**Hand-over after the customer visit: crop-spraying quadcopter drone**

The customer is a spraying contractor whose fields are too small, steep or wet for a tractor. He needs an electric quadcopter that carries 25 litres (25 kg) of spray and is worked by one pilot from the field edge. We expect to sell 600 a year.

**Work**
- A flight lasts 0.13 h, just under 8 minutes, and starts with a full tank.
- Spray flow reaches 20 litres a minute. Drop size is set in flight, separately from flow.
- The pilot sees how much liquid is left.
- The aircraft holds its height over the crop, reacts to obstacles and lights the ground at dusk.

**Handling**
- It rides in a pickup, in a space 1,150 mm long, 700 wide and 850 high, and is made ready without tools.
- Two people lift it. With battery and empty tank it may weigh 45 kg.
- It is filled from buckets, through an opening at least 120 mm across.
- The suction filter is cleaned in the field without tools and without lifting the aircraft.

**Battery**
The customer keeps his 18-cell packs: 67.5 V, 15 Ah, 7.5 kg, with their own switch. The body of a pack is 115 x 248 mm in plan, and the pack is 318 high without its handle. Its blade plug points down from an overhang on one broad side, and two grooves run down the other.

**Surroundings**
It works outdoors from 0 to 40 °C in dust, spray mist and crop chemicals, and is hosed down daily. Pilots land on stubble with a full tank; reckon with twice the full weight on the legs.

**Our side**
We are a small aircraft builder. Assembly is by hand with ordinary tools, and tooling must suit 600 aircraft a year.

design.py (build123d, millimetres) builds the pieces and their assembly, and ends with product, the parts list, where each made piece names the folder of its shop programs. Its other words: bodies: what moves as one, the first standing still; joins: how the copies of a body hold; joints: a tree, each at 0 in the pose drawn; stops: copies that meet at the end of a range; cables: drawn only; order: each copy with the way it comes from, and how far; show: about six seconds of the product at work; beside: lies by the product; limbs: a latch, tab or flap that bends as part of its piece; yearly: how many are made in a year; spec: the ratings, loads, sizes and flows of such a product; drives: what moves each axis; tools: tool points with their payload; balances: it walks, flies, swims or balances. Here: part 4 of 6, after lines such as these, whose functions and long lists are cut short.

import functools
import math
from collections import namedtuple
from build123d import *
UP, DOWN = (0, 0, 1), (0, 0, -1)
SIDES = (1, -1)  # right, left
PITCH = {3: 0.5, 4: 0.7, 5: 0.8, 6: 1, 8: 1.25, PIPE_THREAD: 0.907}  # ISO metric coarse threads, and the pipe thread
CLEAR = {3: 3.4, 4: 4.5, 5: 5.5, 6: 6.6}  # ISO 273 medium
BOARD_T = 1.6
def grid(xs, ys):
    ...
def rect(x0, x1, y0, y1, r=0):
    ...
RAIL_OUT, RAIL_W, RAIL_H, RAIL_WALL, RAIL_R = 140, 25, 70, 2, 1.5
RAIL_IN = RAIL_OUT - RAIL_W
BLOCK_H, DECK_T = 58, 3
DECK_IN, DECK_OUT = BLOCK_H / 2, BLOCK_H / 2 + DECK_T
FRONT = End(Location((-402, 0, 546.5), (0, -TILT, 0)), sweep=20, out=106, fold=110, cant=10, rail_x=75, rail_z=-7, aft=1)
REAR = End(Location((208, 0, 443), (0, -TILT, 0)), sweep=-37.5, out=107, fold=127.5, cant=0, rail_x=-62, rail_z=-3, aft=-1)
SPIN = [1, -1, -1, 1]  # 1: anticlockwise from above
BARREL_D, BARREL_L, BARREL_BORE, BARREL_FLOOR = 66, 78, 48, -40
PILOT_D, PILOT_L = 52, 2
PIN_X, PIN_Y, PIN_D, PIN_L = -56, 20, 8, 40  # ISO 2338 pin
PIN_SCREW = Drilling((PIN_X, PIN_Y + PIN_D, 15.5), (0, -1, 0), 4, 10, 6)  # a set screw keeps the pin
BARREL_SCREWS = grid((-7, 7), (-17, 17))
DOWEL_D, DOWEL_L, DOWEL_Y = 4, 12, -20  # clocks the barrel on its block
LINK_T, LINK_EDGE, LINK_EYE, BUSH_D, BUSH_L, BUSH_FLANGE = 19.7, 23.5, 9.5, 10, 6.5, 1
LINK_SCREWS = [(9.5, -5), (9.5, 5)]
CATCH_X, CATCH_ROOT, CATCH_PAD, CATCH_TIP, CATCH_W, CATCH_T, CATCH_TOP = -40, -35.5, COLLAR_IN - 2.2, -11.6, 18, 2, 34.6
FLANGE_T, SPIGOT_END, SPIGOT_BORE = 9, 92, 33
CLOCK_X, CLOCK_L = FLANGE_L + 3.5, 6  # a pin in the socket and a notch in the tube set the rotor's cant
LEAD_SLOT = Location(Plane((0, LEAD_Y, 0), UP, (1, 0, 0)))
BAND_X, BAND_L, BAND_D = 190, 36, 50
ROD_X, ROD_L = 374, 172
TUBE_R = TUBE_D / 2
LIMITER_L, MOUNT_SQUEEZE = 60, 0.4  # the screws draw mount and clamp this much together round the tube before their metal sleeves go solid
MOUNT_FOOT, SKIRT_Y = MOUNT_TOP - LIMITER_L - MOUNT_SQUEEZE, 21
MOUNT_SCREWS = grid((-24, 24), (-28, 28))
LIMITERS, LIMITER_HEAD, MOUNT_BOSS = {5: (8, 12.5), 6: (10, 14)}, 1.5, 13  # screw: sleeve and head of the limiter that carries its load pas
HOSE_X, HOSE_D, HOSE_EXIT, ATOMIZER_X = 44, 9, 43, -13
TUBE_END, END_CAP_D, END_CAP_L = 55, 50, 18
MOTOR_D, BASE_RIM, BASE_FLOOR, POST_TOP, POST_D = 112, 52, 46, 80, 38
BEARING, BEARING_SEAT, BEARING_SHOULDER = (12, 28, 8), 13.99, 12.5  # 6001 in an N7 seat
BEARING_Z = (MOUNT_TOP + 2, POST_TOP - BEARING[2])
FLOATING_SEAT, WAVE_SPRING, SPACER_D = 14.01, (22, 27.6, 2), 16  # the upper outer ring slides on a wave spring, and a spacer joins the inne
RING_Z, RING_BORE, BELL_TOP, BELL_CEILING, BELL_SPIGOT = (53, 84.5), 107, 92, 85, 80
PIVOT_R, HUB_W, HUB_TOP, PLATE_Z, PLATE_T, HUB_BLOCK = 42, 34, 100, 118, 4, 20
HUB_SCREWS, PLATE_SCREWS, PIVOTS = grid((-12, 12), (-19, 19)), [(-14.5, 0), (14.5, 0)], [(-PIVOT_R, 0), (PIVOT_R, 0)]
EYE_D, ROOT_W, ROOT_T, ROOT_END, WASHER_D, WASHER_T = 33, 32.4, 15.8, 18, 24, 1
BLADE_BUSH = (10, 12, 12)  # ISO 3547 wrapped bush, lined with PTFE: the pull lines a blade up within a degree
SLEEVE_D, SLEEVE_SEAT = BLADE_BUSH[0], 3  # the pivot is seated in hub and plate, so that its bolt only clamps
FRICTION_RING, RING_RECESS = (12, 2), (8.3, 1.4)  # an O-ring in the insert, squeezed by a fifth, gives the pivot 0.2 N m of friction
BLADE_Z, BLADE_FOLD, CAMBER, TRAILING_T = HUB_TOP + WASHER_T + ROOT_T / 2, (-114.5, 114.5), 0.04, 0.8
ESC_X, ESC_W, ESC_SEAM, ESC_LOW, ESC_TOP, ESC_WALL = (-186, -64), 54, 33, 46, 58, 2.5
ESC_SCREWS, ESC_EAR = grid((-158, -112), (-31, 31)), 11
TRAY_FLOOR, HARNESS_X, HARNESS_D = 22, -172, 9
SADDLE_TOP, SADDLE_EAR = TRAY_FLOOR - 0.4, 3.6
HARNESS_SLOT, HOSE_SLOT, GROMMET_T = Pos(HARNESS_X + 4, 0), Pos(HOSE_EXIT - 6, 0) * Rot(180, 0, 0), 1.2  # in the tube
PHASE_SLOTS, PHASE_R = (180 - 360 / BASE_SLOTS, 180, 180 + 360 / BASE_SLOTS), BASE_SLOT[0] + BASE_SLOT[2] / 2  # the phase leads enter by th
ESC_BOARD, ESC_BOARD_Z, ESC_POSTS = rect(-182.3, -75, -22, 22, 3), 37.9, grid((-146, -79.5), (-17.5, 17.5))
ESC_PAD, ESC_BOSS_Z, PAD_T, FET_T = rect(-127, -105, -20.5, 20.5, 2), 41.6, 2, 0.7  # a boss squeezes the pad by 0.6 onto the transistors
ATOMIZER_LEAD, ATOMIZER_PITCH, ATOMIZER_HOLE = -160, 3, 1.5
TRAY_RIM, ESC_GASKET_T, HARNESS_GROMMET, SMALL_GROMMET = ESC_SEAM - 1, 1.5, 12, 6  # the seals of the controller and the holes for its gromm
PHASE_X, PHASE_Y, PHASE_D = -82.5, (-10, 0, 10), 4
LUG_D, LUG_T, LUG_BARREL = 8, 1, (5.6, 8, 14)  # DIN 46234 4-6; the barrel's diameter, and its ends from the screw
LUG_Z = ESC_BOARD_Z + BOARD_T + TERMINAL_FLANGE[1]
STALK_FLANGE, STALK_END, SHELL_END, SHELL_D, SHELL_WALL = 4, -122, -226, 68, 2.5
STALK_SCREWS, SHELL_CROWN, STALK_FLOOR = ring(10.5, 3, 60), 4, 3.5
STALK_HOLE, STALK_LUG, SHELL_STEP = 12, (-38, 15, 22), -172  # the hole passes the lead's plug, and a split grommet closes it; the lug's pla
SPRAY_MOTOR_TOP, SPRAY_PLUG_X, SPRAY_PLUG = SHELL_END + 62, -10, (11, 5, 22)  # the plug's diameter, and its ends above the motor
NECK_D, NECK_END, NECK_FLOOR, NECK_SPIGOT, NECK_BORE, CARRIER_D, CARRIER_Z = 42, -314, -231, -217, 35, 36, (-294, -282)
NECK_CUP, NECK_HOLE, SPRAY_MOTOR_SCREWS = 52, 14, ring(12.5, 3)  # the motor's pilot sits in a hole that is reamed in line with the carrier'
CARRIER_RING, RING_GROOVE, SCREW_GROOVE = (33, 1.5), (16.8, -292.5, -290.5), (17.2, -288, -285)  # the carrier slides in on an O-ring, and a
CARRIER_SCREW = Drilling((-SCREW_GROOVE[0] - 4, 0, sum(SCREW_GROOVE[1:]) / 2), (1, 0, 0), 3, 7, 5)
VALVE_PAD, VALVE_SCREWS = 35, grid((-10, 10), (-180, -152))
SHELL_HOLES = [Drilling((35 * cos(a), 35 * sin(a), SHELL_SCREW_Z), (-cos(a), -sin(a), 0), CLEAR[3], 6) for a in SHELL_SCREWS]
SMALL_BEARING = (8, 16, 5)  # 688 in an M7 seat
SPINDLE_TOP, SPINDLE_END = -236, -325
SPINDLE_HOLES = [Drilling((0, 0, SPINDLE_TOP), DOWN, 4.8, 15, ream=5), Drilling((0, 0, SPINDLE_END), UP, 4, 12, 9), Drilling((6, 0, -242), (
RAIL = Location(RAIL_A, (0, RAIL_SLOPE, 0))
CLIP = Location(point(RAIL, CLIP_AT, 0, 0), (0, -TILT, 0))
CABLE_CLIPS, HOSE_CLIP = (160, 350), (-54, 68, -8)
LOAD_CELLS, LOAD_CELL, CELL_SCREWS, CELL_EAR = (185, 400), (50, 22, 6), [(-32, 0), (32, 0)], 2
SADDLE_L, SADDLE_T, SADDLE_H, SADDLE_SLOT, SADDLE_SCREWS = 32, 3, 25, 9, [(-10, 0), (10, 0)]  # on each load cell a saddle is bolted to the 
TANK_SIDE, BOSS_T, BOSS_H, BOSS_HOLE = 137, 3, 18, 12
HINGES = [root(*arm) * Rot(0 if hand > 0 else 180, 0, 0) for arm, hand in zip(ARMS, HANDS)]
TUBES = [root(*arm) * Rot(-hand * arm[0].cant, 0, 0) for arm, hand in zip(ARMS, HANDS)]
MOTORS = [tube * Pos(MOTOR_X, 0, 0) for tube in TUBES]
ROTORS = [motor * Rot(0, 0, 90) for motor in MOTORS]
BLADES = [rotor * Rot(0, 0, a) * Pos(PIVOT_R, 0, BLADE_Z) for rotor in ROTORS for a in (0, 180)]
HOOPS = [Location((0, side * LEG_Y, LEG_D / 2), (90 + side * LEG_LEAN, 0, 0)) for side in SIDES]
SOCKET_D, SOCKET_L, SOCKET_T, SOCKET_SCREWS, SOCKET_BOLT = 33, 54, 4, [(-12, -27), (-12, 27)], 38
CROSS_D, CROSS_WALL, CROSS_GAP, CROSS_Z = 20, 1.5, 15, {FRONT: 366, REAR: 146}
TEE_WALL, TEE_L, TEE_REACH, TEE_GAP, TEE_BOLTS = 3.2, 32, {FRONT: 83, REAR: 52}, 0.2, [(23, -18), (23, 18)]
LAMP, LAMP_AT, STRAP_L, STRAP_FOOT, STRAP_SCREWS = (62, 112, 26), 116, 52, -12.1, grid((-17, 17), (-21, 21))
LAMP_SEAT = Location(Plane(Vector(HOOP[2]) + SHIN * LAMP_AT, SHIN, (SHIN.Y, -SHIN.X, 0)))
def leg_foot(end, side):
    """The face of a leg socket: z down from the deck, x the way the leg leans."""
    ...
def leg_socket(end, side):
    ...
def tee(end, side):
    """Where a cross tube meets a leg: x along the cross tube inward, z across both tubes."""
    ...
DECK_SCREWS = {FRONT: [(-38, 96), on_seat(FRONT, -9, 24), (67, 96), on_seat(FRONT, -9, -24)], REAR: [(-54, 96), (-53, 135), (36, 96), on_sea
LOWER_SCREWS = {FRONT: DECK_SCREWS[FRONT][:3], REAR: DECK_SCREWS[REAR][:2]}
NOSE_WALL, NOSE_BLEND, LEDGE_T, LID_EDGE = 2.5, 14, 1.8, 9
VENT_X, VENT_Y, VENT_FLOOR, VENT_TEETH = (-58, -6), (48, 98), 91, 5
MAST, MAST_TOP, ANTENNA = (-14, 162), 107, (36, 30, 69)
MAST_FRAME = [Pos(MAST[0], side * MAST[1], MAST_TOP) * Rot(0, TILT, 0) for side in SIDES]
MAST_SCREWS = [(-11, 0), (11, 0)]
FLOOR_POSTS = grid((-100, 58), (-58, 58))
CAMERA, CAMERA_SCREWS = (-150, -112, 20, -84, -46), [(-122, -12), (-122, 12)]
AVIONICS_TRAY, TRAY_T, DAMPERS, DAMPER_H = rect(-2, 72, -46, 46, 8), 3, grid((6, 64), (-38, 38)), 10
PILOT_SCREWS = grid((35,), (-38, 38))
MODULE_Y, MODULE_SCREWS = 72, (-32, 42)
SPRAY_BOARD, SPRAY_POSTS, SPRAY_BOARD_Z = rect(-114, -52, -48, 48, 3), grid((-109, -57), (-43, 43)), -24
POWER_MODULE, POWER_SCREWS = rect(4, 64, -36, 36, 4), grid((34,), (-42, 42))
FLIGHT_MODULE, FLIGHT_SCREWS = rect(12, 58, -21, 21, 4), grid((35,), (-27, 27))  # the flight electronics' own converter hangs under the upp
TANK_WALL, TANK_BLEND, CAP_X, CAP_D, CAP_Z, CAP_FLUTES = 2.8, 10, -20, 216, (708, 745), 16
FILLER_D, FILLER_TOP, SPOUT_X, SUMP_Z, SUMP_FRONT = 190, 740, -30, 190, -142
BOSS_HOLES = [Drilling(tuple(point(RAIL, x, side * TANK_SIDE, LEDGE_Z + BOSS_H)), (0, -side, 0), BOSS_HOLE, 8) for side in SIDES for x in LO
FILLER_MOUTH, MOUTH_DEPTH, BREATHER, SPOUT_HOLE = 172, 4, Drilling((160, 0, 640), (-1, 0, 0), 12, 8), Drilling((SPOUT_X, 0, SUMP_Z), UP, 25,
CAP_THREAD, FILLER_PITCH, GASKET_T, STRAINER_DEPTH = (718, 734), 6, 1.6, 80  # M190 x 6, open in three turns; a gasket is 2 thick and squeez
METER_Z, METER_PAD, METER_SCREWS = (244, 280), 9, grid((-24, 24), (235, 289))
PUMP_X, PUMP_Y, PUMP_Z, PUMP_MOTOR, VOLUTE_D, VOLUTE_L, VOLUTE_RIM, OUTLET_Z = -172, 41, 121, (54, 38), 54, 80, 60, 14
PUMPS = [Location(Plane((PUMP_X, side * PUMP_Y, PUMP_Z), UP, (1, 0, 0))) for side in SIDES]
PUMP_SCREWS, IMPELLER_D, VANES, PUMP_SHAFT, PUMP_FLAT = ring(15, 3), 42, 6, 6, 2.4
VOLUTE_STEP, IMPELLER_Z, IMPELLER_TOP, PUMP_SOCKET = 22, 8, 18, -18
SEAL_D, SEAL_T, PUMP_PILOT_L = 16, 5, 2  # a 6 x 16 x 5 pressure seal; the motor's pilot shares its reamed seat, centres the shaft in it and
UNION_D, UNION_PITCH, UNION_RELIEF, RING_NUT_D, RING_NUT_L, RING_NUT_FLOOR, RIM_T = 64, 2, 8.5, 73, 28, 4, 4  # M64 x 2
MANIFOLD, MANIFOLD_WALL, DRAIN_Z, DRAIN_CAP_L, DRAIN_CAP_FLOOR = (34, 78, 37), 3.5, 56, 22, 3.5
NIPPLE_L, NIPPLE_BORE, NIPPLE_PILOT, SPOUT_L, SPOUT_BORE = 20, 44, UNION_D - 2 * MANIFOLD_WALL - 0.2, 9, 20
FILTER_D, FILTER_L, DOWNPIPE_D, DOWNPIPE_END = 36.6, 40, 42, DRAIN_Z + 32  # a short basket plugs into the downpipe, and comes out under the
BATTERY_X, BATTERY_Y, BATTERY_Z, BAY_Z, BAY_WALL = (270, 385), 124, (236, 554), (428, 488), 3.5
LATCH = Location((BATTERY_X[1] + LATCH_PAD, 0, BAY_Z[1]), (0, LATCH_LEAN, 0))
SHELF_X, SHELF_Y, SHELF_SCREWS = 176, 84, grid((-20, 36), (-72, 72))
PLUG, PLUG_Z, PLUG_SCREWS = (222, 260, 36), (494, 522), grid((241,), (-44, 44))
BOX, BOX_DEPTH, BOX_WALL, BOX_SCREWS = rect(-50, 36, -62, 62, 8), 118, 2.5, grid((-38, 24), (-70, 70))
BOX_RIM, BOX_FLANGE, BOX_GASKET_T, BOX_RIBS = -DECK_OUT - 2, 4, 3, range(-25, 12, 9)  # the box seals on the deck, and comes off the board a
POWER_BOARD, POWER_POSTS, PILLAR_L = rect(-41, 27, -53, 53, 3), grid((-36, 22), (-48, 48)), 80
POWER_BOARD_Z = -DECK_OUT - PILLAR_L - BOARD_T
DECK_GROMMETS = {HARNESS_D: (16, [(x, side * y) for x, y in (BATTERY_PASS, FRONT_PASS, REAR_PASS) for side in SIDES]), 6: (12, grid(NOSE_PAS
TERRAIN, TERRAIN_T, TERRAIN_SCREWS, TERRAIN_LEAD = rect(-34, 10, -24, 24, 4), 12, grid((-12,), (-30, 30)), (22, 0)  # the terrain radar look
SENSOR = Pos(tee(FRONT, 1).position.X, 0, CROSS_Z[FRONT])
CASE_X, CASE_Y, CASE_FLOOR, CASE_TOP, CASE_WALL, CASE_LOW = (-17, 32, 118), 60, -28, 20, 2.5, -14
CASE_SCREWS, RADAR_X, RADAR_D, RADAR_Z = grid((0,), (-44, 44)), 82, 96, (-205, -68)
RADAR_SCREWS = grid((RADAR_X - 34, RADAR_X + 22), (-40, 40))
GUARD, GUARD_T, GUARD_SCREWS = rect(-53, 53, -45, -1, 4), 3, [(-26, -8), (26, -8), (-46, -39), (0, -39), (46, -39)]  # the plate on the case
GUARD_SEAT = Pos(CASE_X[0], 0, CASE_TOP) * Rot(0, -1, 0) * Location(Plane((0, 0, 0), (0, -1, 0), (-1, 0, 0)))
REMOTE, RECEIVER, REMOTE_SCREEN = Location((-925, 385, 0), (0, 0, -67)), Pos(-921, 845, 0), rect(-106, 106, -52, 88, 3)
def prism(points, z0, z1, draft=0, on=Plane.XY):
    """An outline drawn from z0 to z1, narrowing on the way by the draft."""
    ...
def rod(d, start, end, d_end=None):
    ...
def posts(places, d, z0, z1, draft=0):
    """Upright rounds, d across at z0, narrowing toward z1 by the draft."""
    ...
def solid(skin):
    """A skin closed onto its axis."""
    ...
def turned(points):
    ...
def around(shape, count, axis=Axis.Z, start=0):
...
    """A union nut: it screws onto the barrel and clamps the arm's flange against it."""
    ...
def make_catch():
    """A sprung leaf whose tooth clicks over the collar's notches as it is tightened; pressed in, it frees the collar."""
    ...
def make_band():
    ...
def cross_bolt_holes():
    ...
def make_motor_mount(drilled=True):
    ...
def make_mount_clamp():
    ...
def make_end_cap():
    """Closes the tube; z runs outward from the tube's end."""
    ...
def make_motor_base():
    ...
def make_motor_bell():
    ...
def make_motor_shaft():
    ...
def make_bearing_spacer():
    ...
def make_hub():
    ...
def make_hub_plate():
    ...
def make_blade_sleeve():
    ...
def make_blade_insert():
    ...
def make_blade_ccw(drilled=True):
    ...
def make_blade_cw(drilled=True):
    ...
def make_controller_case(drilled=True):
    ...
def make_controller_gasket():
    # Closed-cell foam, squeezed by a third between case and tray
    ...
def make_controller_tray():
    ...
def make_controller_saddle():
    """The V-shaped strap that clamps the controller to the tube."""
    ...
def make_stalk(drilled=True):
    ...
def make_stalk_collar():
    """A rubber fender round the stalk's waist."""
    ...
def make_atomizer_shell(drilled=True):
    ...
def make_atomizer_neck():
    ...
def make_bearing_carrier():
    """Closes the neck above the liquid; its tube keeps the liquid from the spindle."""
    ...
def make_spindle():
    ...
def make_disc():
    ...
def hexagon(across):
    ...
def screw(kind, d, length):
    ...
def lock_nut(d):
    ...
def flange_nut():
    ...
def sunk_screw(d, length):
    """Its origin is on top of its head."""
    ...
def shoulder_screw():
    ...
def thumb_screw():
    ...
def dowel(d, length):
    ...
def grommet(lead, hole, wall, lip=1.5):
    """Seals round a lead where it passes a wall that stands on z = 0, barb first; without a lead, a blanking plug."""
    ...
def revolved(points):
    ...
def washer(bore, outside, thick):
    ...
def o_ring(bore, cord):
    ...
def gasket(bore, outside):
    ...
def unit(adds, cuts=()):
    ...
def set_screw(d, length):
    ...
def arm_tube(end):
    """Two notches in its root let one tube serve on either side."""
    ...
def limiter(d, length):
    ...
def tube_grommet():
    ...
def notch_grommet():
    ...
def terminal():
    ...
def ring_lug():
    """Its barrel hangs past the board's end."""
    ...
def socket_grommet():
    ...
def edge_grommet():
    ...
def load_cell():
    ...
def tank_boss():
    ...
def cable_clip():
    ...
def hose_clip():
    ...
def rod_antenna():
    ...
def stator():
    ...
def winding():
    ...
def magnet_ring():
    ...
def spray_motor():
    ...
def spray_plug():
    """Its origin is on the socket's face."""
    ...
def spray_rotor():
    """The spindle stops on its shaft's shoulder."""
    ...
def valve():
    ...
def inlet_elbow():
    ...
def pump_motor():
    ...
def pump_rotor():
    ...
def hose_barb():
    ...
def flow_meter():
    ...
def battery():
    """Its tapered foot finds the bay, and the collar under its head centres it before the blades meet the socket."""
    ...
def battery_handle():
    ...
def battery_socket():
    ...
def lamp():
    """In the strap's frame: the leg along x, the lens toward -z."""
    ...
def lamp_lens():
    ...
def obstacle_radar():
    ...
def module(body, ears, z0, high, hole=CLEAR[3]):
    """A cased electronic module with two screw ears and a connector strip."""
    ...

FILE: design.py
def terrain_radar():
    floor = -DECK_OUT - BOX_DEPTH
    (x, y0), (_, y1) = TERRAIN_SCREWS
    return unit([prism(TERRAIN, floor, floor - TERRAIN_T, 3), prism(rect(x - 4.5, x + 4.5, y0 - 4.5, y1 + 4.5, 3), floor, floor - 2)], posts(TERRAIN_SCREWS, CLEAR[3], floor, floor - 2))


def pillar():
    return unit([prism(hexagon(5.5), 0, -PILLAR_L), rod(3, (0, 0, 0), (0, 0, 6))], posts([(0, 0)], 3, -PILLAR_L, 8 - PILLAR_L))


def camera():
    x0, x1, y, z0, z1 = CAMERA
    middle = (z0 + z1) / 2
    return unit([prism(rect(-y, y, z0, z1, 5), x0, x1, on=Plane.YZ), prism(rect(-127, -117, -17, 17, 2), z1, -DECK_OUT)], [rod(22, (x0, 0, middle), (x0 + 3, 0, middle), 14), *posts(CAMERA_SCREWS, 3, -DECK_OUT, -DECK_OUT - 7)])


def antenna():
    low, top, high = ANTENNA
    return unit(turned(solid([(low / 2, 0), (top / 2, high, 2)])), posts(MAST_SCREWS, 3, 0, 7))


def vent_mesh():
    """The filter mat behind the right-hand inlet, symmetrical about x = 0 so that it fits the left one too."""
    return unit(Pos(-VENT_X[1] - 5, 0) * prism(rect(VENT_X[1] + 1, VENT_X[1] + 9, *VENT_Y), VENT_FLOOR - 2, 110).intersect(nose_top(NOSE_WALL)).solid())


def suction_filter():
    r = FILTER_D / 2
    return unit([rod(FILTER_D, (0, 0, 0), (0, 0, FILTER_L)), rod(VOLUTE_RIM, (0, 0, 0), (0, 0, 1))], [rod(FILTER_D - 2, (0, 0, 1.5), (0, 0, FILTER_L)), *around(prism(rect(r - 4, r + 1, -5.5, 5.5), 5, FILTER_L - 7), 8)])


def remote():
    half = [(150, 104, 34), (190, 60, 40), (194, -104, 46), (106, -104, 24), (88, -80, 16)]
    plan = [*half, *((-x, y, r) for x, y, r in half[::-1])]
    whips = [rod(16, (x, 88, 40), (x * 1.08, 196, 146)) for x in (-104, 104)]
    sticks = [s for x in (-142, 142) for s in (rod(50, (x, 48, 54), (x, 48, 66), 40), rod(11, (x, 48, 66), (x, 48, 86)))]
    return unit([prism(plan, 26, 0, 18), prism(plan, 26, 58, 14), *whips, *sticks, *posts(grid((-128, 128), (-10, -42)), 16, 56, 60)], [prism(REMOTE_SCREEN, 57, 59)])


def survey_receiver():
    return revolved(solid([(36, 0), (40, 4), (40, 30), (33, 38), (28, 106, 4)]))


# ---- Where each copy lies ----
def fit(at, out):
    """A place whose z points out of the work."""
    return Location(Plane(Vector(at), z_dir=Vector(out)))


def spots(frames, places, z, out=UP):
    return [frame * fit((x, y, z), out) for frame in frames for x, y in places]


def heads(frames, holes, proud=0):
    """Screws over holes, their heads proud of the mouths by so much."""
    return [frame * fit(Vector(h.at) - Vector(h.along) * proud, -Vector(h.along)) for frame in frames for h in holes]


def mirrored(places):
    return [(x, side * y) for side in SIDES for x, y in places]


WORLD, NOSE, FLIP = Location(), FRONT.deck, Rot(180, 0, 0)
ATOMIZERS = [motor * Pos(ATOMIZER_X, 0) for motor in MOTORS[2:]]
RAILS = [Pos(0, side * (RAIL_OUT - RAIL_W / 2)) * RAIL for side in SIDES]
CLIPS = [Pos(0, side * RAIL_OUT) * CLIP * Location(Plane((0, 0, 0), UP, (-side, 0, 0))) for side in SIDES]
SOCKETS = {end: [leg_socket(end, side) for side in SIDES] for end in (FRONT, REAR)}
LEG_FEET = [leg_foot(end, side) for end in (FRONT, REAR) for side in SIDES]
TEES = {end: [tee(end, side) for side in SIDES] for end in (FRONT, REAR)}
LAMPS = [frame * LAMP_SEAT for frame in HOOPS]
CELLS = [rail * Pos(x, 0, RAIL_H / 2) * Rot(0, 0, 90 - 90 * side) for rail, side in zip(RAILS, SIDES) for x in LOAD_CELLS]
SUMP = Pos(SPOUT_X, 0, PUMP_Z)
SPOUT = Pos(SPOUT_X, 0, SUMP_Z) * FLIP
UNIONS = [*(pump * Pos(0, 0, VOLUTE_L) for pump in PUMPS), SPOUT * Pos(0, 0, SPOUT_L), Pos(SPOUT_X, 0, DRAIN_Z - GASKET_T)]  # z toward the manifold
DRAIN = UNIONS[3] * Pos(0, 0, -1 - DRAIN_CAP_FLOOR)
TRAY_Z = DECK_OUT + DAMPER_H
RECEIVER_EARS = [(x, 0) for x in MODULE_SCREWS]

PLACES = {
    "Rail": RAILS,
    "Front block": [FRONT.deck, FRONT.deck * FLIP],
    "Rear block": [REAR.deck, REAR.deck * FLIP],
    "Rail bolt": [end.deck * fit((x, side * RAIL_OUT, 0), (0, side, 0)) for side in SIDES for end in (FRONT, REAR) for x in tongue_screws(end)],
    "Rail nut": [end.deck * fit((x, side * RAIL_IN, 0), (0, -side, 0)) for side in SIDES for end in (FRONT, REAR) for x in tongue_screws(end)],
    "Front upper deck": [FRONT.deck * Pos(0, 0, DECK_IN)],
    "Front lower deck": [FRONT.deck * Pos(0, 0, -DECK_OUT)],
    "Rear upper deck": [REAR.deck * Pos(0, 0, DECK_IN)],
    "Rear lower deck": [REAR.deck * Pos(0, 0, -DECK_OUT)],
    "Deck screw with thread lock": [p for end in (FRONT, REAR) for p in (*spots([end.deck], mirrored(DECK_SCREWS[end]), DECK_OUT), *spots([end.deck], mirrored(LOWER_SCREWS[end]), -DECK_OUT, DOWN))],
    "Front deck grommet": [FRONT.deck * Pos(0, 0, -DECK_OUT)],
    "Large deck grommet": spots([REAR.deck], DECK_GROMMETS[HARNESS_D][1], -DECK_OUT),
    "Deck grommet": spots([REAR.deck], DECK_GROMMETS[6][1], -DECK_OUT),
    "Small deck grommet": spots([REAR.deck], DECK_GROMMETS[4][1], -DECK_OUT),
    "Cable clip": [rail * Pos(x, 0, -RAIL_H / 2) * Rot(0, 0, 90 - 90 * side) for rail, side in zip(RAILS, SIDES) for x in CABLE_CLIPS],
    "Hose clip": [REAR.deck * Pos(HOSE_CLIP[0], side * HOSE_CLIP[1], -DECK_IN) for side in SIDES],
    "Clinch nut": [*spots([REAR.deck], SHELF_SCREWS, DECK_IN, DOWN), *spots([REAR.deck], BOX_SCREWS, -DECK_IN)],
    "Arm clip": CLIPS,
    "Clip screw": heads(CLIPS, clip_holes()),
    "Load cell": CELLS,
    "Cell screw": spots(CELLS, CELL_SCREWS, CELL_EAR),
    "Tank saddle": [cell * Pos(0, 0, LOAD_CELL[2]) for cell in CELLS],
    "Saddle screw with thread lock": spots(CELLS, SADDLE_SCREWS, LOAD_CELL[2] + SADDLE_T),
    "Right hoop": HOOPS[:1],
    "Left hoop": HOOPS[1:],
    "Front leg socket": SOCKETS[FRONT],
    "Rear leg socket": SOCKETS[REAR],
    "Leg bolt": [frame * fit((0, -16.35, SOCKET_BOLT), (0, -1, 0)) for frame in (*SOCKETS[FRONT], *SOCKETS[REAR])],
    "Leg nut": [frame * fit((0, 16.35, SOCKET_BOLT), (0, 1, 0)) for frame in (*SOCKETS[FRONT], *SOCKETS[REAR])],
    "Leg limiter": spots(LEG_FEET, SOCKET_SCREWS, SOCKET_T),
    "Leg screw with thread lock": spots(LEG_FEET, SOCKET_SCREWS, SOCKET_T + LIMITER_HEAD),
    "Front tee": TEES[FRONT],
    "Front tee back": TEES[FRONT],
    "Rear tee": TEES[REAR],
    "Rear tee back": TEES[REAR],
    "Tee bolt": spots([*TEES[FRONT], *TEES[REAR]], TEE_BOLTS, 4),
    "Tee nut": spots([*TEES[FRONT], *TEES[REAR]], TEE_BOLTS, -4, DOWN),
    "Front cross tube": [SENSOR],
    "Rear cross tube": [Pos(TEES[REAR][0].position.X, 0, CROSS_Z[REAR])],
    "Lamp": LAMPS,
    "Lamp lens": LAMPS,
    "Lamp strap": LAMPS,
    "Strap screw": spots(LAMPS, STRAP_SCREWS, STRAP_FOOT + 3.5),
    "Sensor case": [SENSOR],
    "Sensor lid": [SENSOR],
    "Sensor plate": [SENSOR * GUARD_SEAT],
    "Sensor plate screw": spots([SENSOR * GUARD_SEAT], GUARD_SCREWS, GUARD_T),
    "Sensor bolt": spots([SENSOR], CASE_SCREWS, CASE_TOP + CASE_WALL),
    "Sensor nut": spots([SENSOR], CASE_SCREWS, CASE_FLOOR, DOWN),
    "Obstacle radar": [SENSOR],
    "Radar screw": spots([SENSOR], RADAR_SCREWS, CASE_FLOOR + CASE_WALL),
    "Terrain radar": [REAR.deck],
    "Terrain radar screw": spots([REAR.deck], TERRAIN_SCREWS, -DECK_OUT - BOX_DEPTH - 2, DOWN),
    "Battery bay": [WORLD],
    "Bay screw": spots([SHELF], SHELF_SCREWS, BAY_WALL),
    "Battery latch": [LATCH],
    "Latch screw": heads([LATCH], latch_holes()),
    "Battery socket": [WORLD],
    "Socket screw": spots([WORLD], PLUG_SCREWS, PLUG_Z[0] + 3),
    "Battery": [WORLD],
    "Battery handle": [WORLD],
    "Power box": [REAR.deck],
    "Box gasket": [REAR.deck * Pos(0, 0, (BOX_RIM - DECK_OUT - BOX_GASKET_T) / 2)],
    "Radar grommet": spots([REAR.deck], [TERRAIN_LEAD], -DECK_OUT - BOX_DEPTH),
    "Board pillar with thread lock": spots([REAR.deck], POWER_POSTS, -DECK_OUT),
    "Box screw with nylon patch": spots([REAR.deck], BOX_SCREWS, BOX_RIM - 3, DOWN),
    "Power board": [REAR.deck * Pos(0, 0, POWER_BOARD_Z)],
    "Power board screw with thread lock": spots([REAR.deck], POWER_POSTS, POWER_BOARD_Z, DOWN),
    "Nose top": [NOSE],
    "Nose bottom": [NOSE],
    "Lid": [NOSE],
    "Vent mesh": [NOSE * Pos(VENT_X[1] + 5, 0) * Rot(0, 0, a) for a in (0, 180)],
    "Belt screw": [NOSE * fit(at, out) for at, out in belt_screws()],
    "Lid screw": [NOSE * fit(at, out) for at, out in lid_screws()[:2]],
    "Lid thumb screw": [NOSE * fit(at, out) for at, out in lid_screws()[2:]],
    "Floor screw": spots([NOSE], FLOOR_POSTS, -DECK_IN),
    "Positioning antenna": [NOSE * frame for frame in MAST_FRAME],
    "Antenna screw": spots([NOSE * frame for frame in MAST_FRAME], MAST_SCREWS, -NOSE_WALL, DOWN),
    "Camera": [NOSE],
    "Camera screw": spots([NOSE], CAMERA_SCREWS, -DECK_IN),
    "Standoff": spots([NOSE], SPRAY_POSTS, -DECK_OUT),
    "Spray board": [NOSE * Pos(0, 0, SPRAY_BOARD_Z)],
    "Spray board screw": spots([NOSE], SPRAY_POSTS, SPRAY_BOARD_Z + BOARD_T),
    "Payload converter": [NOSE],
    "Flight converter": [NOSE * FLIP],

    "Converter screw": [*spots([NOSE], POWER_SCREWS, -DECK_IN + 2), *spots([NOSE], FLIGHT_SCREWS, DECK_IN - 2, DOWN)],
    "Damper": spots([NOSE], DAMPERS, DECK_OUT),
    "Avionics tray": [NOSE * Pos(0, 0, TRAY_Z)],
    "Tray screw": spots([NOSE], DAMPERS, TRAY_Z + TRAY_T),
    "Flight controller": [NOSE],
    "Flight controller screw": spots([NOSE], PILOT_SCREWS, TRAY_Z + TRAY_T + 2),
    "Positioning receiver": [NOSE * Pos(0, MODULE_Y)],
    "Radio": [NOSE * Pos(0, -MODULE_Y)],
    "Module screw with thread lock": spots([NOSE * Pos(0, side * MODULE_Y) for side in SIDES], RECEIVER_EARS, DECK_OUT + 2),
    "Tank": [WORLD],
    "Tank boss": heads([WORLD], BOSS_HOLES),
    "Tank screw with thread lock": heads([WORLD], BOSS_HOLES, BOSS_T + SADDLE_T),
    "Filler neck": [Pos(CAP_X, 0)],
    "Spout": [SPOUT],
    "Breather": heads([WORLD], [BREATHER]),
    "Strainer": [Pos(CAP_X, 0)],
    "Cap gasket": [Pos(CAP_X, 0, FILLER_TOP)],
    "Cap": [Pos(CAP_X, 0)],
    "Meter pad": [Location(Plane((SUMP_FRONT, 0, sum(METER_Z) / 2), (0, -1, 0), (-1, 0, 0)))],
    "Flow meter": [WORLD],
    "Meter screw": [fit((SUMP_FRONT - METER_PAD - 2.5, y, z), (-1, 0, 0)) for y, z in METER_SCREWS],
    "Manifold front": [SUMP],
    "Manifold rear": [SUMP],
    "Union nipple": [UNIONS[k] * Pos(0, 0, GASKET_T) for k in (0, 1, 3)],
    "Downpipe": [UNIONS[2] * Pos(0, 0, GASKET_T)],
    "Union gasket": UNIONS,
    "Drain cap": [DRAIN],
    "Suction filter": [DRAIN * Pos(0, 0, DRAIN_CAP_FLOOR)],
    "Ring nut": [union * Pos(0, 0, -RIM_T - RING_NUT_FLOOR) for union in UNIONS[:3]],
    "Volute": PUMPS,
    "Pump inlet": PUMPS,
    "Impeller": PUMPS,
    "Pump motor": PUMPS,
    "Pump rotor": PUMPS,
    "Shaft seal": spots(PUMPS, [(0, 0)], PUMP_PILOT_L),
    "Impeller washer": spots(PUMPS, [(0, 0)], IMPELLER_TOP),
    "Impeller screw with thread lock": spots(PUMPS, [(0, 0)], IMPELLER_TOP + 0.8),
    "Sealing washer": spots(PUMPS, PUMP_SCREWS, 4),
    "Pump screw": spots(PUMPS, PUMP_SCREWS, 5),
    "Hose barb": [pump * fit((0, 0, OUTLET_Z), (1, 0, 0)) for pump in PUMPS],
    "Hinge barrel": HINGES,
    "Barrel dowel": [hinge * fit((-BARREL_L - PILOT_L - DOWEL_L / 2, DOWEL_Y, 0), (1, 0, 0)) for hinge in HINGES],
    "Barrel screw with thread lock": [hinge * fit((BARREL_FLOOR, y, z), (1, 0, 0)) for hinge in HINGES for y, z in BARREL_SCREWS],
    "Hinge pin": [hinge * Pos(PIN_X, PIN_Y, -PIN_L / 2) for hinge in HINGES],
    "Pin set screw with thread lock": heads(HINGES, [PIN_SCREW]),
    "Hinge link": HINGES,
    "Hinge bush": [hinge * fit((PIN_X, PIN_Y, side * LINK_T / 2), (0, 0, side)) for hinge in HINGES for side in SIDES],
    "Link screw with thread lock": [hinge * fit((FLANGE_T, y, z), (1, 0, 0)) for hinge in HINGES for y, z in LINK_SCREWS],
    "Arm socket": HINGES,
    "Clocking pin": [hinge * fit((CLOCK_X, TUBE_R - 0.1 - CLOCK_L, 0), (0, 1, 0)) for hinge in HINGES],
    "Socket grommet": [hinge * LEAD_SLOT for hinge in HINGES],
    "Lock collar": HINGES,
    "Collar catch": HINGES,
    "Catch screw": [hinge * fit((CATCH_X, LINK_EDGE + CATCH_T, 0), (0, 1, 0)) for hinge in HINGES],
    "Front tube": TUBES[:2],
    "Rear tube": TUBES[2:],
    "Tube grommet": [*(motor * HARNESS_SLOT for motor in MOTORS), *(motor * HOSE_SLOT for motor in MOTORS[2:])],
    "Arm band": [tube * Pos(BAND_X, 0) for tube in TUBES],
    "Rod antenna": [tube * Pos(ROD_X, 0) for tube in TUBES[:2]],
    "Motor mount": MOTORS,
    "Mount clamp": MOTORS,
    "Cross bolt washer": heads(MOTORS, cross_bolt_holes()),
    "Cross bolt": heads(MOTORS, cross_bolt_holes()[:1], 0.8),
    "Cross bolt nut": heads(MOTORS, cross_bolt_holes()[1:], 0.8),
    "Front limiter": spots(MOTORS[:2], MOUNT_SCREWS, MOUNT_FOOT, DOWN),
    "Rear limiter": spots(MOTORS[2:], MOUNT_SCREWS, MOUNT_FOOT - STALK_FLANGE, DOWN),
    "Front mount screw with thread lock": spots(MOTORS[:2], MOUNT_SCREWS, MOUNT_FOOT - LIMITER_HEAD, DOWN),
    "Rear mount screw with thread lock": spots(MOTORS[2:], MOUNT_SCREWS, MOUNT_FOOT - STALK_FLANGE - LIMITER_HEAD, DOWN),
    "End cap": [motor * fit((TUBE_END, 0, 0), (1, 0, 0)) for motor in MOTORS],
    "Controller tray": MOTORS,
    "Controller board": [motor * Pos(0, 0, ESC_BOARD_Z) for motor in MOTORS],
    "Controller board screw": spots(MOTORS, ESC_POSTS, ESC_BOARD_Z + BOARD_T),
    "Thermal pad": MOTORS,
    "Phase terminal": spots(MOTORS, grid((PHASE_X,), PHASE_Y), ESC_BOARD_Z + BOARD_T),
    "Phase lug": [motor * Pos(PHASE_X, y, LUG_Z) for motor in MOTORS for y in PHASE_Y],
    "Terminal screw with nylon patch": spots(MOTORS, grid((PHASE_X,), PHASE_Y), LUG_Z + LUG_T),
    "Controller gasket": [motor * Pos(0, 0, (TRAY_RIM + ESC_SEAM - ESC_GASKET_T) / 2) for motor in MOTORS],
    "Notch grommet": [motor * Pos(0, y) for motor in MOTORS for y in PHASE_Y],
    "Harness grommet": spots(MOTORS, [(HARNESS_X, 0)], TRAY_FLOOR),
    "Atomizer grommet": spots(MOTORS[2:], [(ATOMIZER_LEAD, 0)], TRAY_FLOOR),
    "Tray plug": spots(MOTORS[:2], [(ATOMIZER_LEAD, 0)], TRAY_FLOOR),
    "Controller case": MOTORS,
    "Controller saddle": MOTORS,
    "Controller screw": spots(MOTORS, ESC_SCREWS, SADDLE_TOP - SADDLE_EAR, DOWN),
    "Motor base": MOTORS,
    "Phase grommet": [motor * Rot(0, 0, a) * Pos(PHASE_R, 0, BASE_FLOOR) for motor in MOTORS for a in PHASE_SLOTS],
    "Motor stator": MOTORS,
    "Motor winding": MOTORS,
    "Motor bearing outer": [motor * Pos(0, 0, z) for motor in MOTORS for z in BEARING_Z],
    "Motor bearing inner": [motor * Pos(0, 0, z) for motor in MOTORS for z in BEARING_Z],
    "Bearing spacer": ROTORS,
    "Wave spring": [motor * Pos(0, 0, BEARING_Z[1] - WAVE_SPRING[2]) for motor in MOTORS],
    "Motor rotor": ROTORS,
    "Motor bell": ROTORS,
    "Motor shaft": ROTORS,
    "Shaft washer": spots(ROTORS, [(0, 0)], BEARING_Z[0], DOWN),
    "Shaft screw with thread lock": spots(ROTORS, [(0, 0)], BEARING_Z[0] - 1.6, DOWN),
    "Propeller hub": ROTORS,
    "Hub screw with thread lock": spots(ROTORS, HUB_SCREWS, HUB_TOP),
    "Hub plate": [rotor * Pos(0, 0, PLATE_Z) for rotor in ROTORS],
    "Plate screw with thread lock": spots(ROTORS, PLATE_SCREWS, PLATE_Z + PLATE_T),
    "Blade bolt with thread lock": spots(ROTORS, PIVOTS[::-1], BELL_TOP, DOWN),
    "Blade nut": spots(ROTORS, PIVOTS[::-1], PLATE_Z + PLATE_T),
    "Blade sleeve": spots(ROTORS, PIVOTS[::-1], 0),
    "Blade insert": BLADES,
    "Blade bush": [blade_at * Pos(0, 0, 1.2 - ROOT_T / 2) for blade_at in BLADES],
    "Friction washer": [blade_at * Pos(0, 0, z) for blade_at in BLADES for z in (HUB_TOP - BLADE_Z, PLATE_Z - WASHER_T - BLADE_Z)],
    "Friction ring": [blade_at * Pos(0, 0, (ROOT_T / 2 - RING_RECESS[1] + PLATE_Z - WASHER_T - BLADE_Z) / 2) for blade_at in BLADES],
    "Blade CCW": [place for k, place in enumerate(BLADES) if SPIN[k // 2] > 0],
    "Blade CW": [place for k, place in enumerate(BLADES) if SPIN[k // 2] < 0],
    "Atomizer stalk": ATOMIZERS,
    "Stalk collar": ATOMIZERS,
    "Atomizer shell": ATOMIZERS,
    "Stalk grommet": spots(ATOMIZERS, [(0, 0)], STALK_END + STALK_FLOOR, DOWN),
    "Stalk screw": spots(ATOMIZERS, STALK_SCREWS, STALK_END - SHELL_CROWN, DOWN),
    "Atomizer neck": ATOMIZERS,
    "Shell screw": heads(ATOMIZERS, SHELL_HOLES, -1.05),
    "Atomizer motor": ATOMIZERS,
    "Atomizer rotor": ATOMIZERS,
    "Atomizer plug": spots(ATOMIZERS, [(SPRAY_PLUG_X, 0)], SPRAY_MOTOR_TOP + SPRAY_PLUG[1]),
    "Atomizer motor screw": spots(ATOMIZERS, SPRAY_MOTOR_SCREWS, NECK_FLOOR, DOWN),
    "Atomizer spindle": ATOMIZERS,
    "Spindle set screw with thread lock": heads(ATOMIZERS, SPINDLE_HOLES[2:]),
    "Bearing carrier": ATOMIZERS,
    "Carrier ring": spots(ATOMIZERS, [(0, 0)], sum(RING_GROOVE[1:]) / 2),
    "Carrier set screw with thread lock": heads(ATOMIZERS, [CARRIER_SCREW]),
    "Spindle bearing outer": [frame * Pos(0, 0, CARRIER_Z[1] - SMALL_BEARING[2]) for frame in ATOMIZERS],
    "Spindle bearing inner": [frame * Pos(0, 0, CARRIER_Z[1] - SMALL_BEARING[2]) for frame in ATOMIZERS],
    "Atomizer disc": ATOMIZERS,
    "Disc screw with thread lock": spots(ATOMIZERS, [(0, 0)], SPINDLE_END - 2, DOWN),
    "Spray valve": ATOMIZERS,
    "Valve screw": [frame * fit((VALVE_PAD + 2, y, z), (1, 0, 0)) for frame in ATOMIZERS for y, z in VALVE_SCREWS],
    "Inlet elbow": ATOMIZERS,
    "Hand controller": [REMOTE],
    "Controller screen": [REMOTE],
    "Survey receiver": [RECEIVER],
}


def copies(name, piece):
    return [piece.moved(place) for place in PLACES[name]]


if __name__ == "__main__":
    assembly = Compound(children=[
        *copies("Rail", make_rail()),  # Rail
        *copies("Front block", make_front_block()),  # Front block
        *copies("Rear block", make_rear_block()),  # Rear block
        *copies("Rail bolt", shoulder_screw()),  # Rail bolt
        *copies("Rail nut", lock_nut(5)),  # Rail nut
        *copies("Front upper deck", make_front_upper_deck()),  # Front upper deck
        *copies("Front lower deck", make_front_lower_deck()),  # Front lower deck
        *copies("Rear upper deck", make_rear_upper_deck()),  # Rear upper deck
        *copies("Rear lower deck", make_rear_lower_deck()),  # Rear lower deck
        *copies("Deck screw with thread lock", screw("button", 4, 10)),  # Deck screw with thread lock
        *copies("Clinch nut", revolved([(2, -0.9), (2.7, -0.9), (2.7, 0), (3.95, 0), (3.95, 2), (2, 2)])),  # Clinch nut
        *copies("Front deck grommet", edge_grommet()),  # Front deck grommet
        *copies("Large deck grommet", grommet(HARNESS_D, DECK_GROMMETS[HARNESS_D][0], DECK_T)),  # Large deck grommet
        *copies("Deck grommet", grommet(6, DECK_GROMMETS[6][0], DECK_T)),  # Deck grommet
        *copies("Small deck grommet", grommet(4, DECK_GROMMETS[4][0], DECK_T)),  # Small deck grommet
        *copies("Cable clip", cable_clip()),  # Cable clip
        *copies("Hose clip", hose_clip()),  # Hose clip
        *copies("Arm clip", make_clip()),  # Arm clip
        *copies("Clip screw", screw("tapping", 4.2, 13)),  # Clip screw
        *copies("Load cell", load_cell()),  # Load cell
        *copies("Cell screw", screw("tapping", 4.2, 9.5)),  # Cell screw
        *copies("Tank saddle", make_tank_saddle()),  # Tank saddle
        *copies("Saddle screw with thread lock", sunk_screw(3, 8)),  # Saddle screw with thread lock
        *copies("Right hoop", make_right_hoop()),  # Right hoop
        *copies("Left hoop", make_left_hoop()),  # Left hoop
        *copies("Front leg socket", make_front_socket()),  # Front leg socket
        *copies("Rear leg socket", make_rear_socket()),  # Rear leg socket
        *copies("Leg bolt", screw("button", 5, 40)),  # Leg bolt
        *copies("Leg nut", lock_nut(5)),  # Leg nut
        *copies("Leg limiter", limiter(6, SOCKET_T)),  # Leg limiter
        *copies("Leg screw with thread lock", screw("cap", 6, 18)),  # Leg screw with thread lock
        *copies("Front tee", make_front_tee()),  # Front tee
        *copies("Front tee back", make_front_tee_back()),  # Front tee back
        *copies("Rear tee", make_rear_tee()),  # Rear tee
        *copies("Rear tee back", make_rear_tee_back()),  # Rear tee back
        *copies("Tee bolt", screw("button", 4, 16)),  # Tee bolt
        *copies("Tee nut", lock_nut(4)),  # Tee nut
        *copies("Front cross tube", make_front_cross_tube()),  # Front cross tube
        *copies("Rear cross tube", make_rear_cross_tube()),  # Rear cross tube
        *copies("Lamp", lamp()),  # Lamp
        *copies("Lamp lens", lamp_lens()),  # Lamp lens
        *copies("Lamp strap", make_lamp_strap()),  # Lamp strap
        *copies("Strap screw", screw("button", 4, 12)),  # Strap screw
        *copies("Sensor case", make_sensor_case()),  # Sensor case
        *copies("Sensor lid", make_sensor_lid()),  # Sensor lid
        *copies("Sensor plate", make_sensor_plate()),  # Sensor plate
        *copies("Sensor plate screw", screw("tapping", 2.9, 9.5)),  # Sensor plate screw
        *copies("Sensor bolt", screw("cap", 4, 60)),  # Sensor bolt
        *copies("Sensor nut", lock_nut(4)),  # Sensor nut
        *copies("Obstacle radar", obstacle_radar()),  # Obstacle radar
        *copies("Radar screw", screw("button", 4, 10)),  # Radar screw
        *copies("Terrain radar", terrain_radar()),  # Terrain radar
        *copies("Terrain radar screw", screw("tapping", 2.9, 9.5)),  # Terrain radar screw
        *copies("Battery bay", make_battery_bay()),  # Battery bay
        *copies("Bay screw", screw("button", 4, 10)),  # Bay screw
        *copies("Battery latch", make_battery_latch()),  # Battery latch
        *copies("Latch screw", screw("tapping", 2.9, 9.5)),  # Latch screw
        *copies("Battery socket", battery_socket()),  # Battery socket
        *copies("Socket screw", screw("tapping", 4.2, 13)),  # Socket screw
        *copies("Battery", battery()),  # Battery
        *copies("Battery handle", battery_handle()),  # Battery handle
        *copies("Power box", make_power_box()),  # Power box
        *copies("Box gasket", make_box_gasket()),  # Box gasket
        *copies("Radar grommet", grommet(4, SMALL_GROMMET, BOX_WALL, 1.2)),  # Radar grommet
        *copies("Board pillar with thread lock", pillar()),  # Board pillar with thread lock
        *copies("Box screw with nylon patch", screw("button", 4, 12)),  # Box screw with nylon patch
        *copies("Power board", make_power_board()),  # Power board
        *copies("Power board screw with thread lock", screw("button", 3, 8)),  # Power board screw with thread lock
        *copies("Nose top", make_nose_top()),  # Nose top
        *copies("Nose bottom", make_nose_bottom()),  # Nose bottom
        *copies("Lid", make_lid()),  # Lid
        *copies("Vent mesh", vent_mesh()),  # Vent mesh
        *copies("Belt screw", screw("tapping", 2.9, 9.5)),  # Belt screw
        *copies("Lid screw", screw("tapping", 2.9, 9.5)),  # Lid screw
        *copies("Lid thumb screw", thumb_screw()),  # Lid thumb screw
        *copies("Floor screw", screw("tapping", 3.5, 13)),  # Floor screw
        *copies("Positioning antenna", antenna()),  # Positioning antenna
        *copies("Antenna screw", screw("cap", 3, 8)),  # Antenna screw
        *copies("Camera", camera()),  # Camera
        *copies("Camera screw", screw("button", 3, 8)),  # Camera screw
        *copies("Standoff", washer(3, 4.2, 8)),  # Standoff
        *copies("Spray board", make_spray_board()),  # Spray board
        *copies("Spray board screw", screw("button", 3, 6)),  # Spray board screw
        *copies("Payload converter", module(POWER_MODULE, POWER_SCREWS, -DECK_IN, 24)),  # Payload converter
        *copies("Flight converter", module(FLIGHT_MODULE, FLIGHT_SCREWS, -DECK_IN, 16)),  # Flight converter
        *copies("Converter screw", screw("button", 3, 6)),  # Converter screw
        *copies("Damper", revolved([(0, -4), (1.5, -4), (1.5, 0), (5, 0), (4, DAMPER_H / 2), (5, DAMPER_H), (1.5, DAMPER_H), (1.5, 4), (0, 4)])),  # Damper
        *copies("Avionics tray", make_avionics_tray()),  # Avionics tray
        *copies("Tray screw", screw("button", 3, 8)),  # Tray screw
        *copies("Flight controller", module(rect(12, 58, -33, 33, 4), PILOT_SCREWS, TRAY_Z + TRAY_T, 20)),  # Flight controller
        *copies("Flight controller screw", screw("button", 3, 6)),  # Flight controller screw
        *copies("Positioning receiver", module(rect(-26, 36, -17, 17, 3), RECEIVER_EARS, DECK_OUT, 18)),  # Positioning receiver
        *copies("Radio", module(rect(-26, 36, -17, 17, 3), RECEIVER_EARS, DECK_OUT, 15)),  # Radio
        *copies("Module screw with thread lock", screw("button", 3, 6)),  # Module screw with thread lock
        *copies("Tank", make_tank()),  # Tank
        *copies("Tank boss", tank_boss()),  # Tank boss
        *copies("Tank screw with thread lock", screw("button", 5, 12)),  # Tank screw with thread lock
        *copies("Filler neck", make_filler_neck()),  # Filler neck
        *copies("Spout", make_spout()),  # Spout
        *copies("Breather", revolved([(2, -7), (6, -7), (6, 0), (8.5, 0), (8.5, 6), (2, 7)])),  # Breather
        *copies("Strainer", make_strainer()),  # Strainer
        *copies("Cap gasket", gasket(FILLER_MOUTH - 1, FILLER_D - 5.5)),  # Cap gasket
        *copies("Cap", make_cap()),  # Cap
        *copies("Meter pad", make_meter_pad()),  # Meter pad
        *copies("Flow meter", flow_meter()),  # Flow meter
        *copies("Meter screw", screw("tapping", 3.5, 9.5)),  # Meter screw
        *copies("Manifold front", make_manifold_front()),  # Manifold front
        *copies("Manifold rear", make_manifold_rear()),  # Manifold rear
        *copies("Union nipple", make_nipple()),  # Union nipple
        *copies("Downpipe", make_downpipe()),  # Downpipe
        *copies("Union gasket", gasket(NIPPLE_BORE, VOLUTE_RIM)),  # Union gasket
        *copies("Drain cap", make_drain_cap()),  # Drain cap
        *copies("Suction filter", suction_filter()),  # Suction filter
        *copies("Ring nut", make_ring_nut()),  # Ring nut
        *copies("Volute", make_volute()),  # Volute
        *copies("Pump inlet", make_pump_inlet()),  # Pump inlet
        *copies("Impeller", make_impeller()),  # Impeller
        *copies("Pump motor", pump_motor()),  # Pump motor
        *copies("Pump rotor", pump_rotor()),  # Pump rotor
        *copies("Impeller washer", washer(3.2, 9, 0.8)),  # Impeller washer
        *copies("Impeller screw with thread lock", screw("button", 3, 6)),  # Impeller screw with thread lock
        *copies("Sealing washer", washer(3.2, 7.5, 1)),  # Sealing washer
        *copies("Shaft seal", washer(PUMP_SHAFT, SEAL_D, SEAL_T)),  # Shaft seal
        *copies("Pump screw", screw("button", 3, 10)),  # Pump screw
        *copies("Hose barb", hose_barb()),  # Hose barb
        *copies("Hinge barrel", make_barrel()),  # Hinge barrel
        *copies("Barrel dowel", dowel(DOWEL_D, DOWEL_L)),  # Barrel dowel
        *copies("Barrel screw with thread lock", screw("cap", 5, 55)),  # Barrel screw with thread lock
        *copies("Hinge pin", dowel(PIN_D, PIN_L)),  # Hinge pin
        *copies("Pin set screw with thread lock", set_screw(4, 4)),  # Pin set screw with thread lock
        *copies("Hinge link", make_link()),  # Hinge link
        *copies("Hinge bush", revolved([(4.03, -BUSH_L), (BUSH_D / 2, -BUSH_L), (BUSH_D / 2, 0), (7.5, 0), (7.5, BUSH_FLANGE), (4.03, BUSH_FLANGE)])),  # Hinge bush
        *copies("Link screw with thread lock", screw("cap", 5, 16)),  # Link screw with thread lock
        *copies("Arm socket", make_arm_socket()),  # Arm socket
        *copies("Clocking pin", dowel(DOWEL_D, CLOCK_L)),  # Clocking pin
        *copies("Socket grommet", socket_grommet()),  # Socket grommet
        *copies("Lock collar", make_collar()),  # Lock collar
        *copies("Collar catch", make_catch()),  # Collar catch
        *copies("Catch screw", screw("button", 3, 8)),  # Catch screw
        *copies("Front tube", arm_tube(FRONT)),  # Front tube
        *copies("Rear tube", arm_tube(REAR)),  # Rear tube
        *copies("Tube grommet", tube_grommet()),  # Tube grommet
        *copies("Arm band", make_band()),  # Arm band
        *copies("Rod antenna", rod_antenna()),  # Rod antenna
        *copies("Motor mount", make_motor_mount()),  # Motor mount
        *copies("Mount clamp", make_mount_clamp()),  # Mount clamp
        *copies("Cross bolt washer", washer(4.3, 9, 0.8)),  # Cross bolt washer
        *copies("Cross bolt", screw("cap", 4, 70)),  # Cross bolt
        *copies("Cross bolt nut", lock_nut(4)),  # Cross bolt nut
        *copies("Front limiter", limiter(5, LIMITER_L)),  # Front limiter
        *copies("Rear limiter", limiter(5, LIMITER_L + STALK_FLANGE)),  # Rear limiter
        *copies("Front mount screw with thread lock", screw("cap", 5, 75)),  # Front mount screw with thread lock
        *copies("Rear mount screw with thread lock", screw("cap", 5, 80)),  # Rear mount screw with thread lock
        *copies("End cap", make_end_cap()),  # End cap
        *copies("Controller tray", make_controller_tray()),  # Controller tray
        *copies("Controller board", make_controller_board()),  # Controller board
        *copies("Controller board screw", screw("tapping", 2.9, 9.5)),  # Controller board screw
        *copies("Thermal pad", unit(prism(ESC_PAD, ESC_BOSS_Z - PAD_T, ESC_BOSS_Z))),  # Thermal pad
        *copies("Phase terminal", terminal()),  # Phase terminal
        *copies("Phase lug", ring_lug()),  # Phase lug
        *copies("Terminal screw with nylon patch", screw("button", 4, 8)),  # Terminal screw with nylon patch
        *copies("Controller gasket", make_controller_gasket()),  # Controller gasket
        *copies("Notch grommet", notch_grommet()),  # Notch grommet
        *copies("Harness grommet", grommet(HARNESS_D, HARNESS_GROMMET, ESC_WALL)),  # Harness grommet
        *copies("Atomizer grommet", grommet(4, SMALL_GROMMET, ESC_WALL, 1.2)),  # Atomizer grommet
        *copies("Tray plug", grommet(0, SMALL_GROMMET, ESC_WALL, 1.2)),  # Tray plug
        *copies("Controller case", make_controller_case()),  # Controller case
        *copies("Controller saddle", make_controller_saddle()),  # Controller saddle
        *copies("Controller screw", screw("cap", 4, 25)),  # Controller screw
        *copies("Motor base", make_motor_base()),  # Motor base
        *copies("Phase grommet", revolved([(2.1, -3), (3, -3), (3, 0), (4.2, 0), (4.2, 1.2), (2.1, 1.2)])),  # Phase grommet
        *copies("Motor stator", stator()),  # Motor stator
        *copies("Motor winding", winding()),  # Motor winding
        *copies("Motor bearing outer", washer(17.2, BEARING[1], BEARING[2])),  # Motor bearing outer
        *copies("Motor bearing inner", washer(BEARING[0], 17.1, BEARING[2])),  # Motor bearing inner
        *copies("Bearing spacer", make_bearing_spacer()),  # Bearing spacer
        *copies("Wave spring", washer(*WAVE_SPRING)),  # Wave spring
        *copies("Motor rotor", magnet_ring()),  # Motor rotor
        *copies("Motor bell", make_motor_bell()),  # Motor bell
        *copies("Motor shaft", make_motor_shaft()),  # Motor shaft
        *copies("Shaft washer", washer(8.4, 16, 1.6)),  # Shaft washer
        *copies("Shaft screw with thread lock", screw("button", 8, 16)),  # Shaft screw with thread lock
        *copies("Propeller hub", make_hub()),  # Propeller hub

        *copies("Hub screw with thread lock", screw("cap", 4, 16)),  # Hub screw with thread lock
        *copies("Hub plate", make_hub_plate()),  # Hub plate
        *copies("Plate screw with thread lock", screw("button", 4, 12)),  # Plate screw with thread lock
        *copies("Blade bolt with thread lock", sunk_screw(6, 40)),  # Blade bolt with thread lock
        *copies("Blade nut", flange_nut()),  # Blade nut
        *copies("Blade sleeve", make_blade_sleeve()),  # Blade sleeve
        *copies("Blade insert", make_blade_insert()),  # Blade insert
        *copies("Blade bush", washer(BLADE_BUSH[0] + 0.02, *BLADE_BUSH[1:])),  # Blade bush
        *copies("Friction washer", washer(SLEEVE_D + 0.2, WASHER_D, WASHER_T)),  # Friction washer
        *copies("Friction ring", o_ring(*FRICTION_RING)),  # Friction ring
        *copies("Blade CCW", make_blade_ccw()),  # Blade CCW
        *copies("Blade CW", make_blade_cw()),  # Blade CW
        *copies("Atomizer stalk", make_stalk()),  # Atomizer stalk
        *copies("Stalk collar", make_stalk_collar()),  # Stalk collar
        *copies("Atomizer shell", make_atomizer_shell()),  # Atomizer shell
        *copies("Stalk grommet", grommet(4, STALK_HOLE, STALK_FLOOR + SHELL_CROWN, 1)),  # Stalk grommet
        *copies("Stalk screw", screw("tapping", 2.9, 13)),  # Stalk screw
        *copies("Atomizer neck", make_atomizer_neck()),  # Atomizer neck
        *copies("Shell screw", screw("button", 3, 8)),  # Shell screw
        *copies("Atomizer motor", spray_motor()),  # Atomizer motor
        *copies("Atomizer rotor", spray_rotor()),  # Atomizer rotor
        *copies("Atomizer plug", spray_plug()),  # Atomizer plug
        *copies("Atomizer motor screw", screw("cap", 3, 10)),  # Atomizer motor screw
        *copies("Atomizer spindle", make_spindle()),  # Atomizer spindle
        *copies("Spindle set screw with thread lock", set_screw(3, 4)),  # Spindle set screw with thread lock
        *copies("Bearing carrier", make_bearing_carrier()),  # Bearing carrier
        *copies("Carrier ring", o_ring(CARRIER_RING[0] + 0.3, CARRIER_RING[1])),  # Carrier ring
        *copies("Carrier set screw with thread lock", set_screw(3, 4)),  # Carrier set screw with thread lock
        *copies("Spindle bearing outer", washer(10.7, SMALL_BEARING[1], SMALL_BEARING[2])),  # Spindle bearing outer
        *copies("Spindle bearing inner", washer(SMALL_BEARING[0], 10.6, SMALL_BEARING[2])),  # Spindle bearing inner
        *copies("Atomizer disc", make_disc()),  # Atomizer disc
        *copies("Disc screw with thread lock", screw("button", 4, 10)),  # Disc screw with thread lock
        *copies("Spray valve", valve()),  # Spray valve
        *copies("Valve screw", screw("tapping", 2.9, 9.5)),  # Valve screw
        *copies("Inlet elbow", inlet_elbow()),  # Inlet elbow
        *copies("Hand controller", remote()),  # Hand controller
        *copies("Controller screen", unit(prism(REMOTE_SCREEN, 57, 58.5))),  # Controller screen
        *copies("Survey receiver", survey_receiver()),  # Survey receiver
    ])


# ---- The product ----
AL6061, AL7075, NYLON = "aluminium 6061-T6", "aluminium 7075-T6", "PA6-GF30"
BLACK, GREY, WHITE, ORANGE, CARBON = "#252527 plastic", "#8d8d8f plastic", "#f3f3f1 plastic", "#ff8a42 plastic", "#1e1e20 plastic"
ANODISED, SILVER, POWDER, GREY_POWDER = "#232325 anodised", "#919193 anodised", "#1d1d1f paint", "#919193 paint"
MOTOR_NAME = "frameless outrunner motor 10020, 24 slots 28 poles, 70 rpm/V, 67.5 V 2200 W"
PUMP_NAME = "sealed brushless pump motor 67.5 V 120 W with driver and socket"
SPRAY_MOTOR_NAME = "sealed brushless atomizer motor 67.5 V 800 W with driver and socket, IP67"
BATTERY_NAME = "lithium battery 18S 67.5 V 15 Ah with switch, protection board, fuse and thermistor"
LAMP_NAME = "LED spotlight 12 V 20 W, IP67"
REMOTE_NAME = "hand controller with screen"


def made(folder, material, finish, **more):
    return {"folder": folder, "material": material, "finish": finish, **more}


def bought(name, finish, grams, **more):
    return {"bought": name, "finish": finish, "grams": grams, **more}


def stainless(name):
    return {"bought": name, "finish": "stainless steel 304"}


def xyz(v):
    return [round(c, 4) for c in v]


def thread(d, pitch, start, end, male=False):
    return {"male": male, "d": d, "pitch": pitch, "from": list(start), "to": list(end)}


def tapped(places, d, z0, z1, male=False):
    return [thread(d, PITCH[d], (x, y, z0), (x, y, z1), male) for x, y in places]


PIECES = {
    "Rail": made("rail", "aluminium 6063-T6", ANODISED),
    "Front block": made("front_block", AL6061, ANODISED),
    "Rear block": made("rear_block", AL6061, ANODISED),
    "Rail bolt": bought("shoulder screw ISO 7379 6 x 25, M5", "stainless steel 304", 9, material="stainless steel 304", threads=tapped([(0, 0)], 5, -RAIL_W - 9.5, -RAIL_W, male=True)),
    "Rail nut": stainless("ISO7040 M5"),
    "Front upper deck": made("front_upper_deck", AL6061, ANODISED),
    "Front lower deck": made("front_lower_deck", AL6061, ANODISED),
    "Rear upper deck": made("rear_upper_deck", AL6061, ANODISED),
    "Rear lower deck": made("rear_lower_deck", AL6061, ANODISED),
    "Deck screw with thread lock": stainless("ISO7380 M4x10"),
    "Clinch nut": {"bought": "CLINCH M4"},
    "Front deck grommet": bought("grommet strip for 3 mm sheet, 240 long", "black rubber", 4, material="rubber EPDM"),
    "Large deck grommet": bought("split sealing grommet 9 x 16", "black rubber", 1.2, material="rubber EPDM"),
    "Deck grommet": bought("split sealing grommet 6 x 12", "black rubber", 0.7, material="rubber EPDM"),
    "Small deck grommet": bought("split sealing grommet 4 x 8", "black rubber", 0.3, material="rubber EPDM"),
    "Cable clip": bought("self-adhesive cable clip 9, 6 and 4 mm", BLACK, 2, material="PA6"),
    "Hose clip": bought("self-adhesive stand-off cable clip 9 mm", BLACK, 2, material="PA6"),
    "Arm clip": made("clip", "TPU", BLACK),
    "Clip screw": stainless("TAPPING 4.2x13"),
    "Load cell": bought("flat load cell 50 kg with overload stop, IP67", "aluminium 6061-T6", 22, threads=tapped(SADDLE_SCREWS, 3, LOAD_CELL[2], 0)),
    "Cell screw": stainless("TAPPING 4.2x9.5"),
    "Tank saddle": made("tank_saddle", "aluminium 5052-H32", ANODISED),
    "Saddle screw with thread lock": stainless("ISO10642 M3x8"),
    "Right hoop": made("right_hoop", AL6061, POWDER),
    "Left hoop": made("left_hoop", AL6061, POWDER),
    "Front leg socket": made("front_socket", NYLON, BLACK),
    "Rear leg socket": made("rear_socket", NYLON, BLACK),
    "Leg bolt": stainless("ISO7380 M5x40"),
    "Leg nut": {"bought": "ISO7040 M5", "finish": "stainless steel 304"},
    "Leg limiter": bought("headed compression limiter M6, 10 x 4, knurled", "stainless steel 304", 2.8, material="stainless steel 304"),
    "Leg screw with thread lock": stainless("ISO4762 M6x18"),
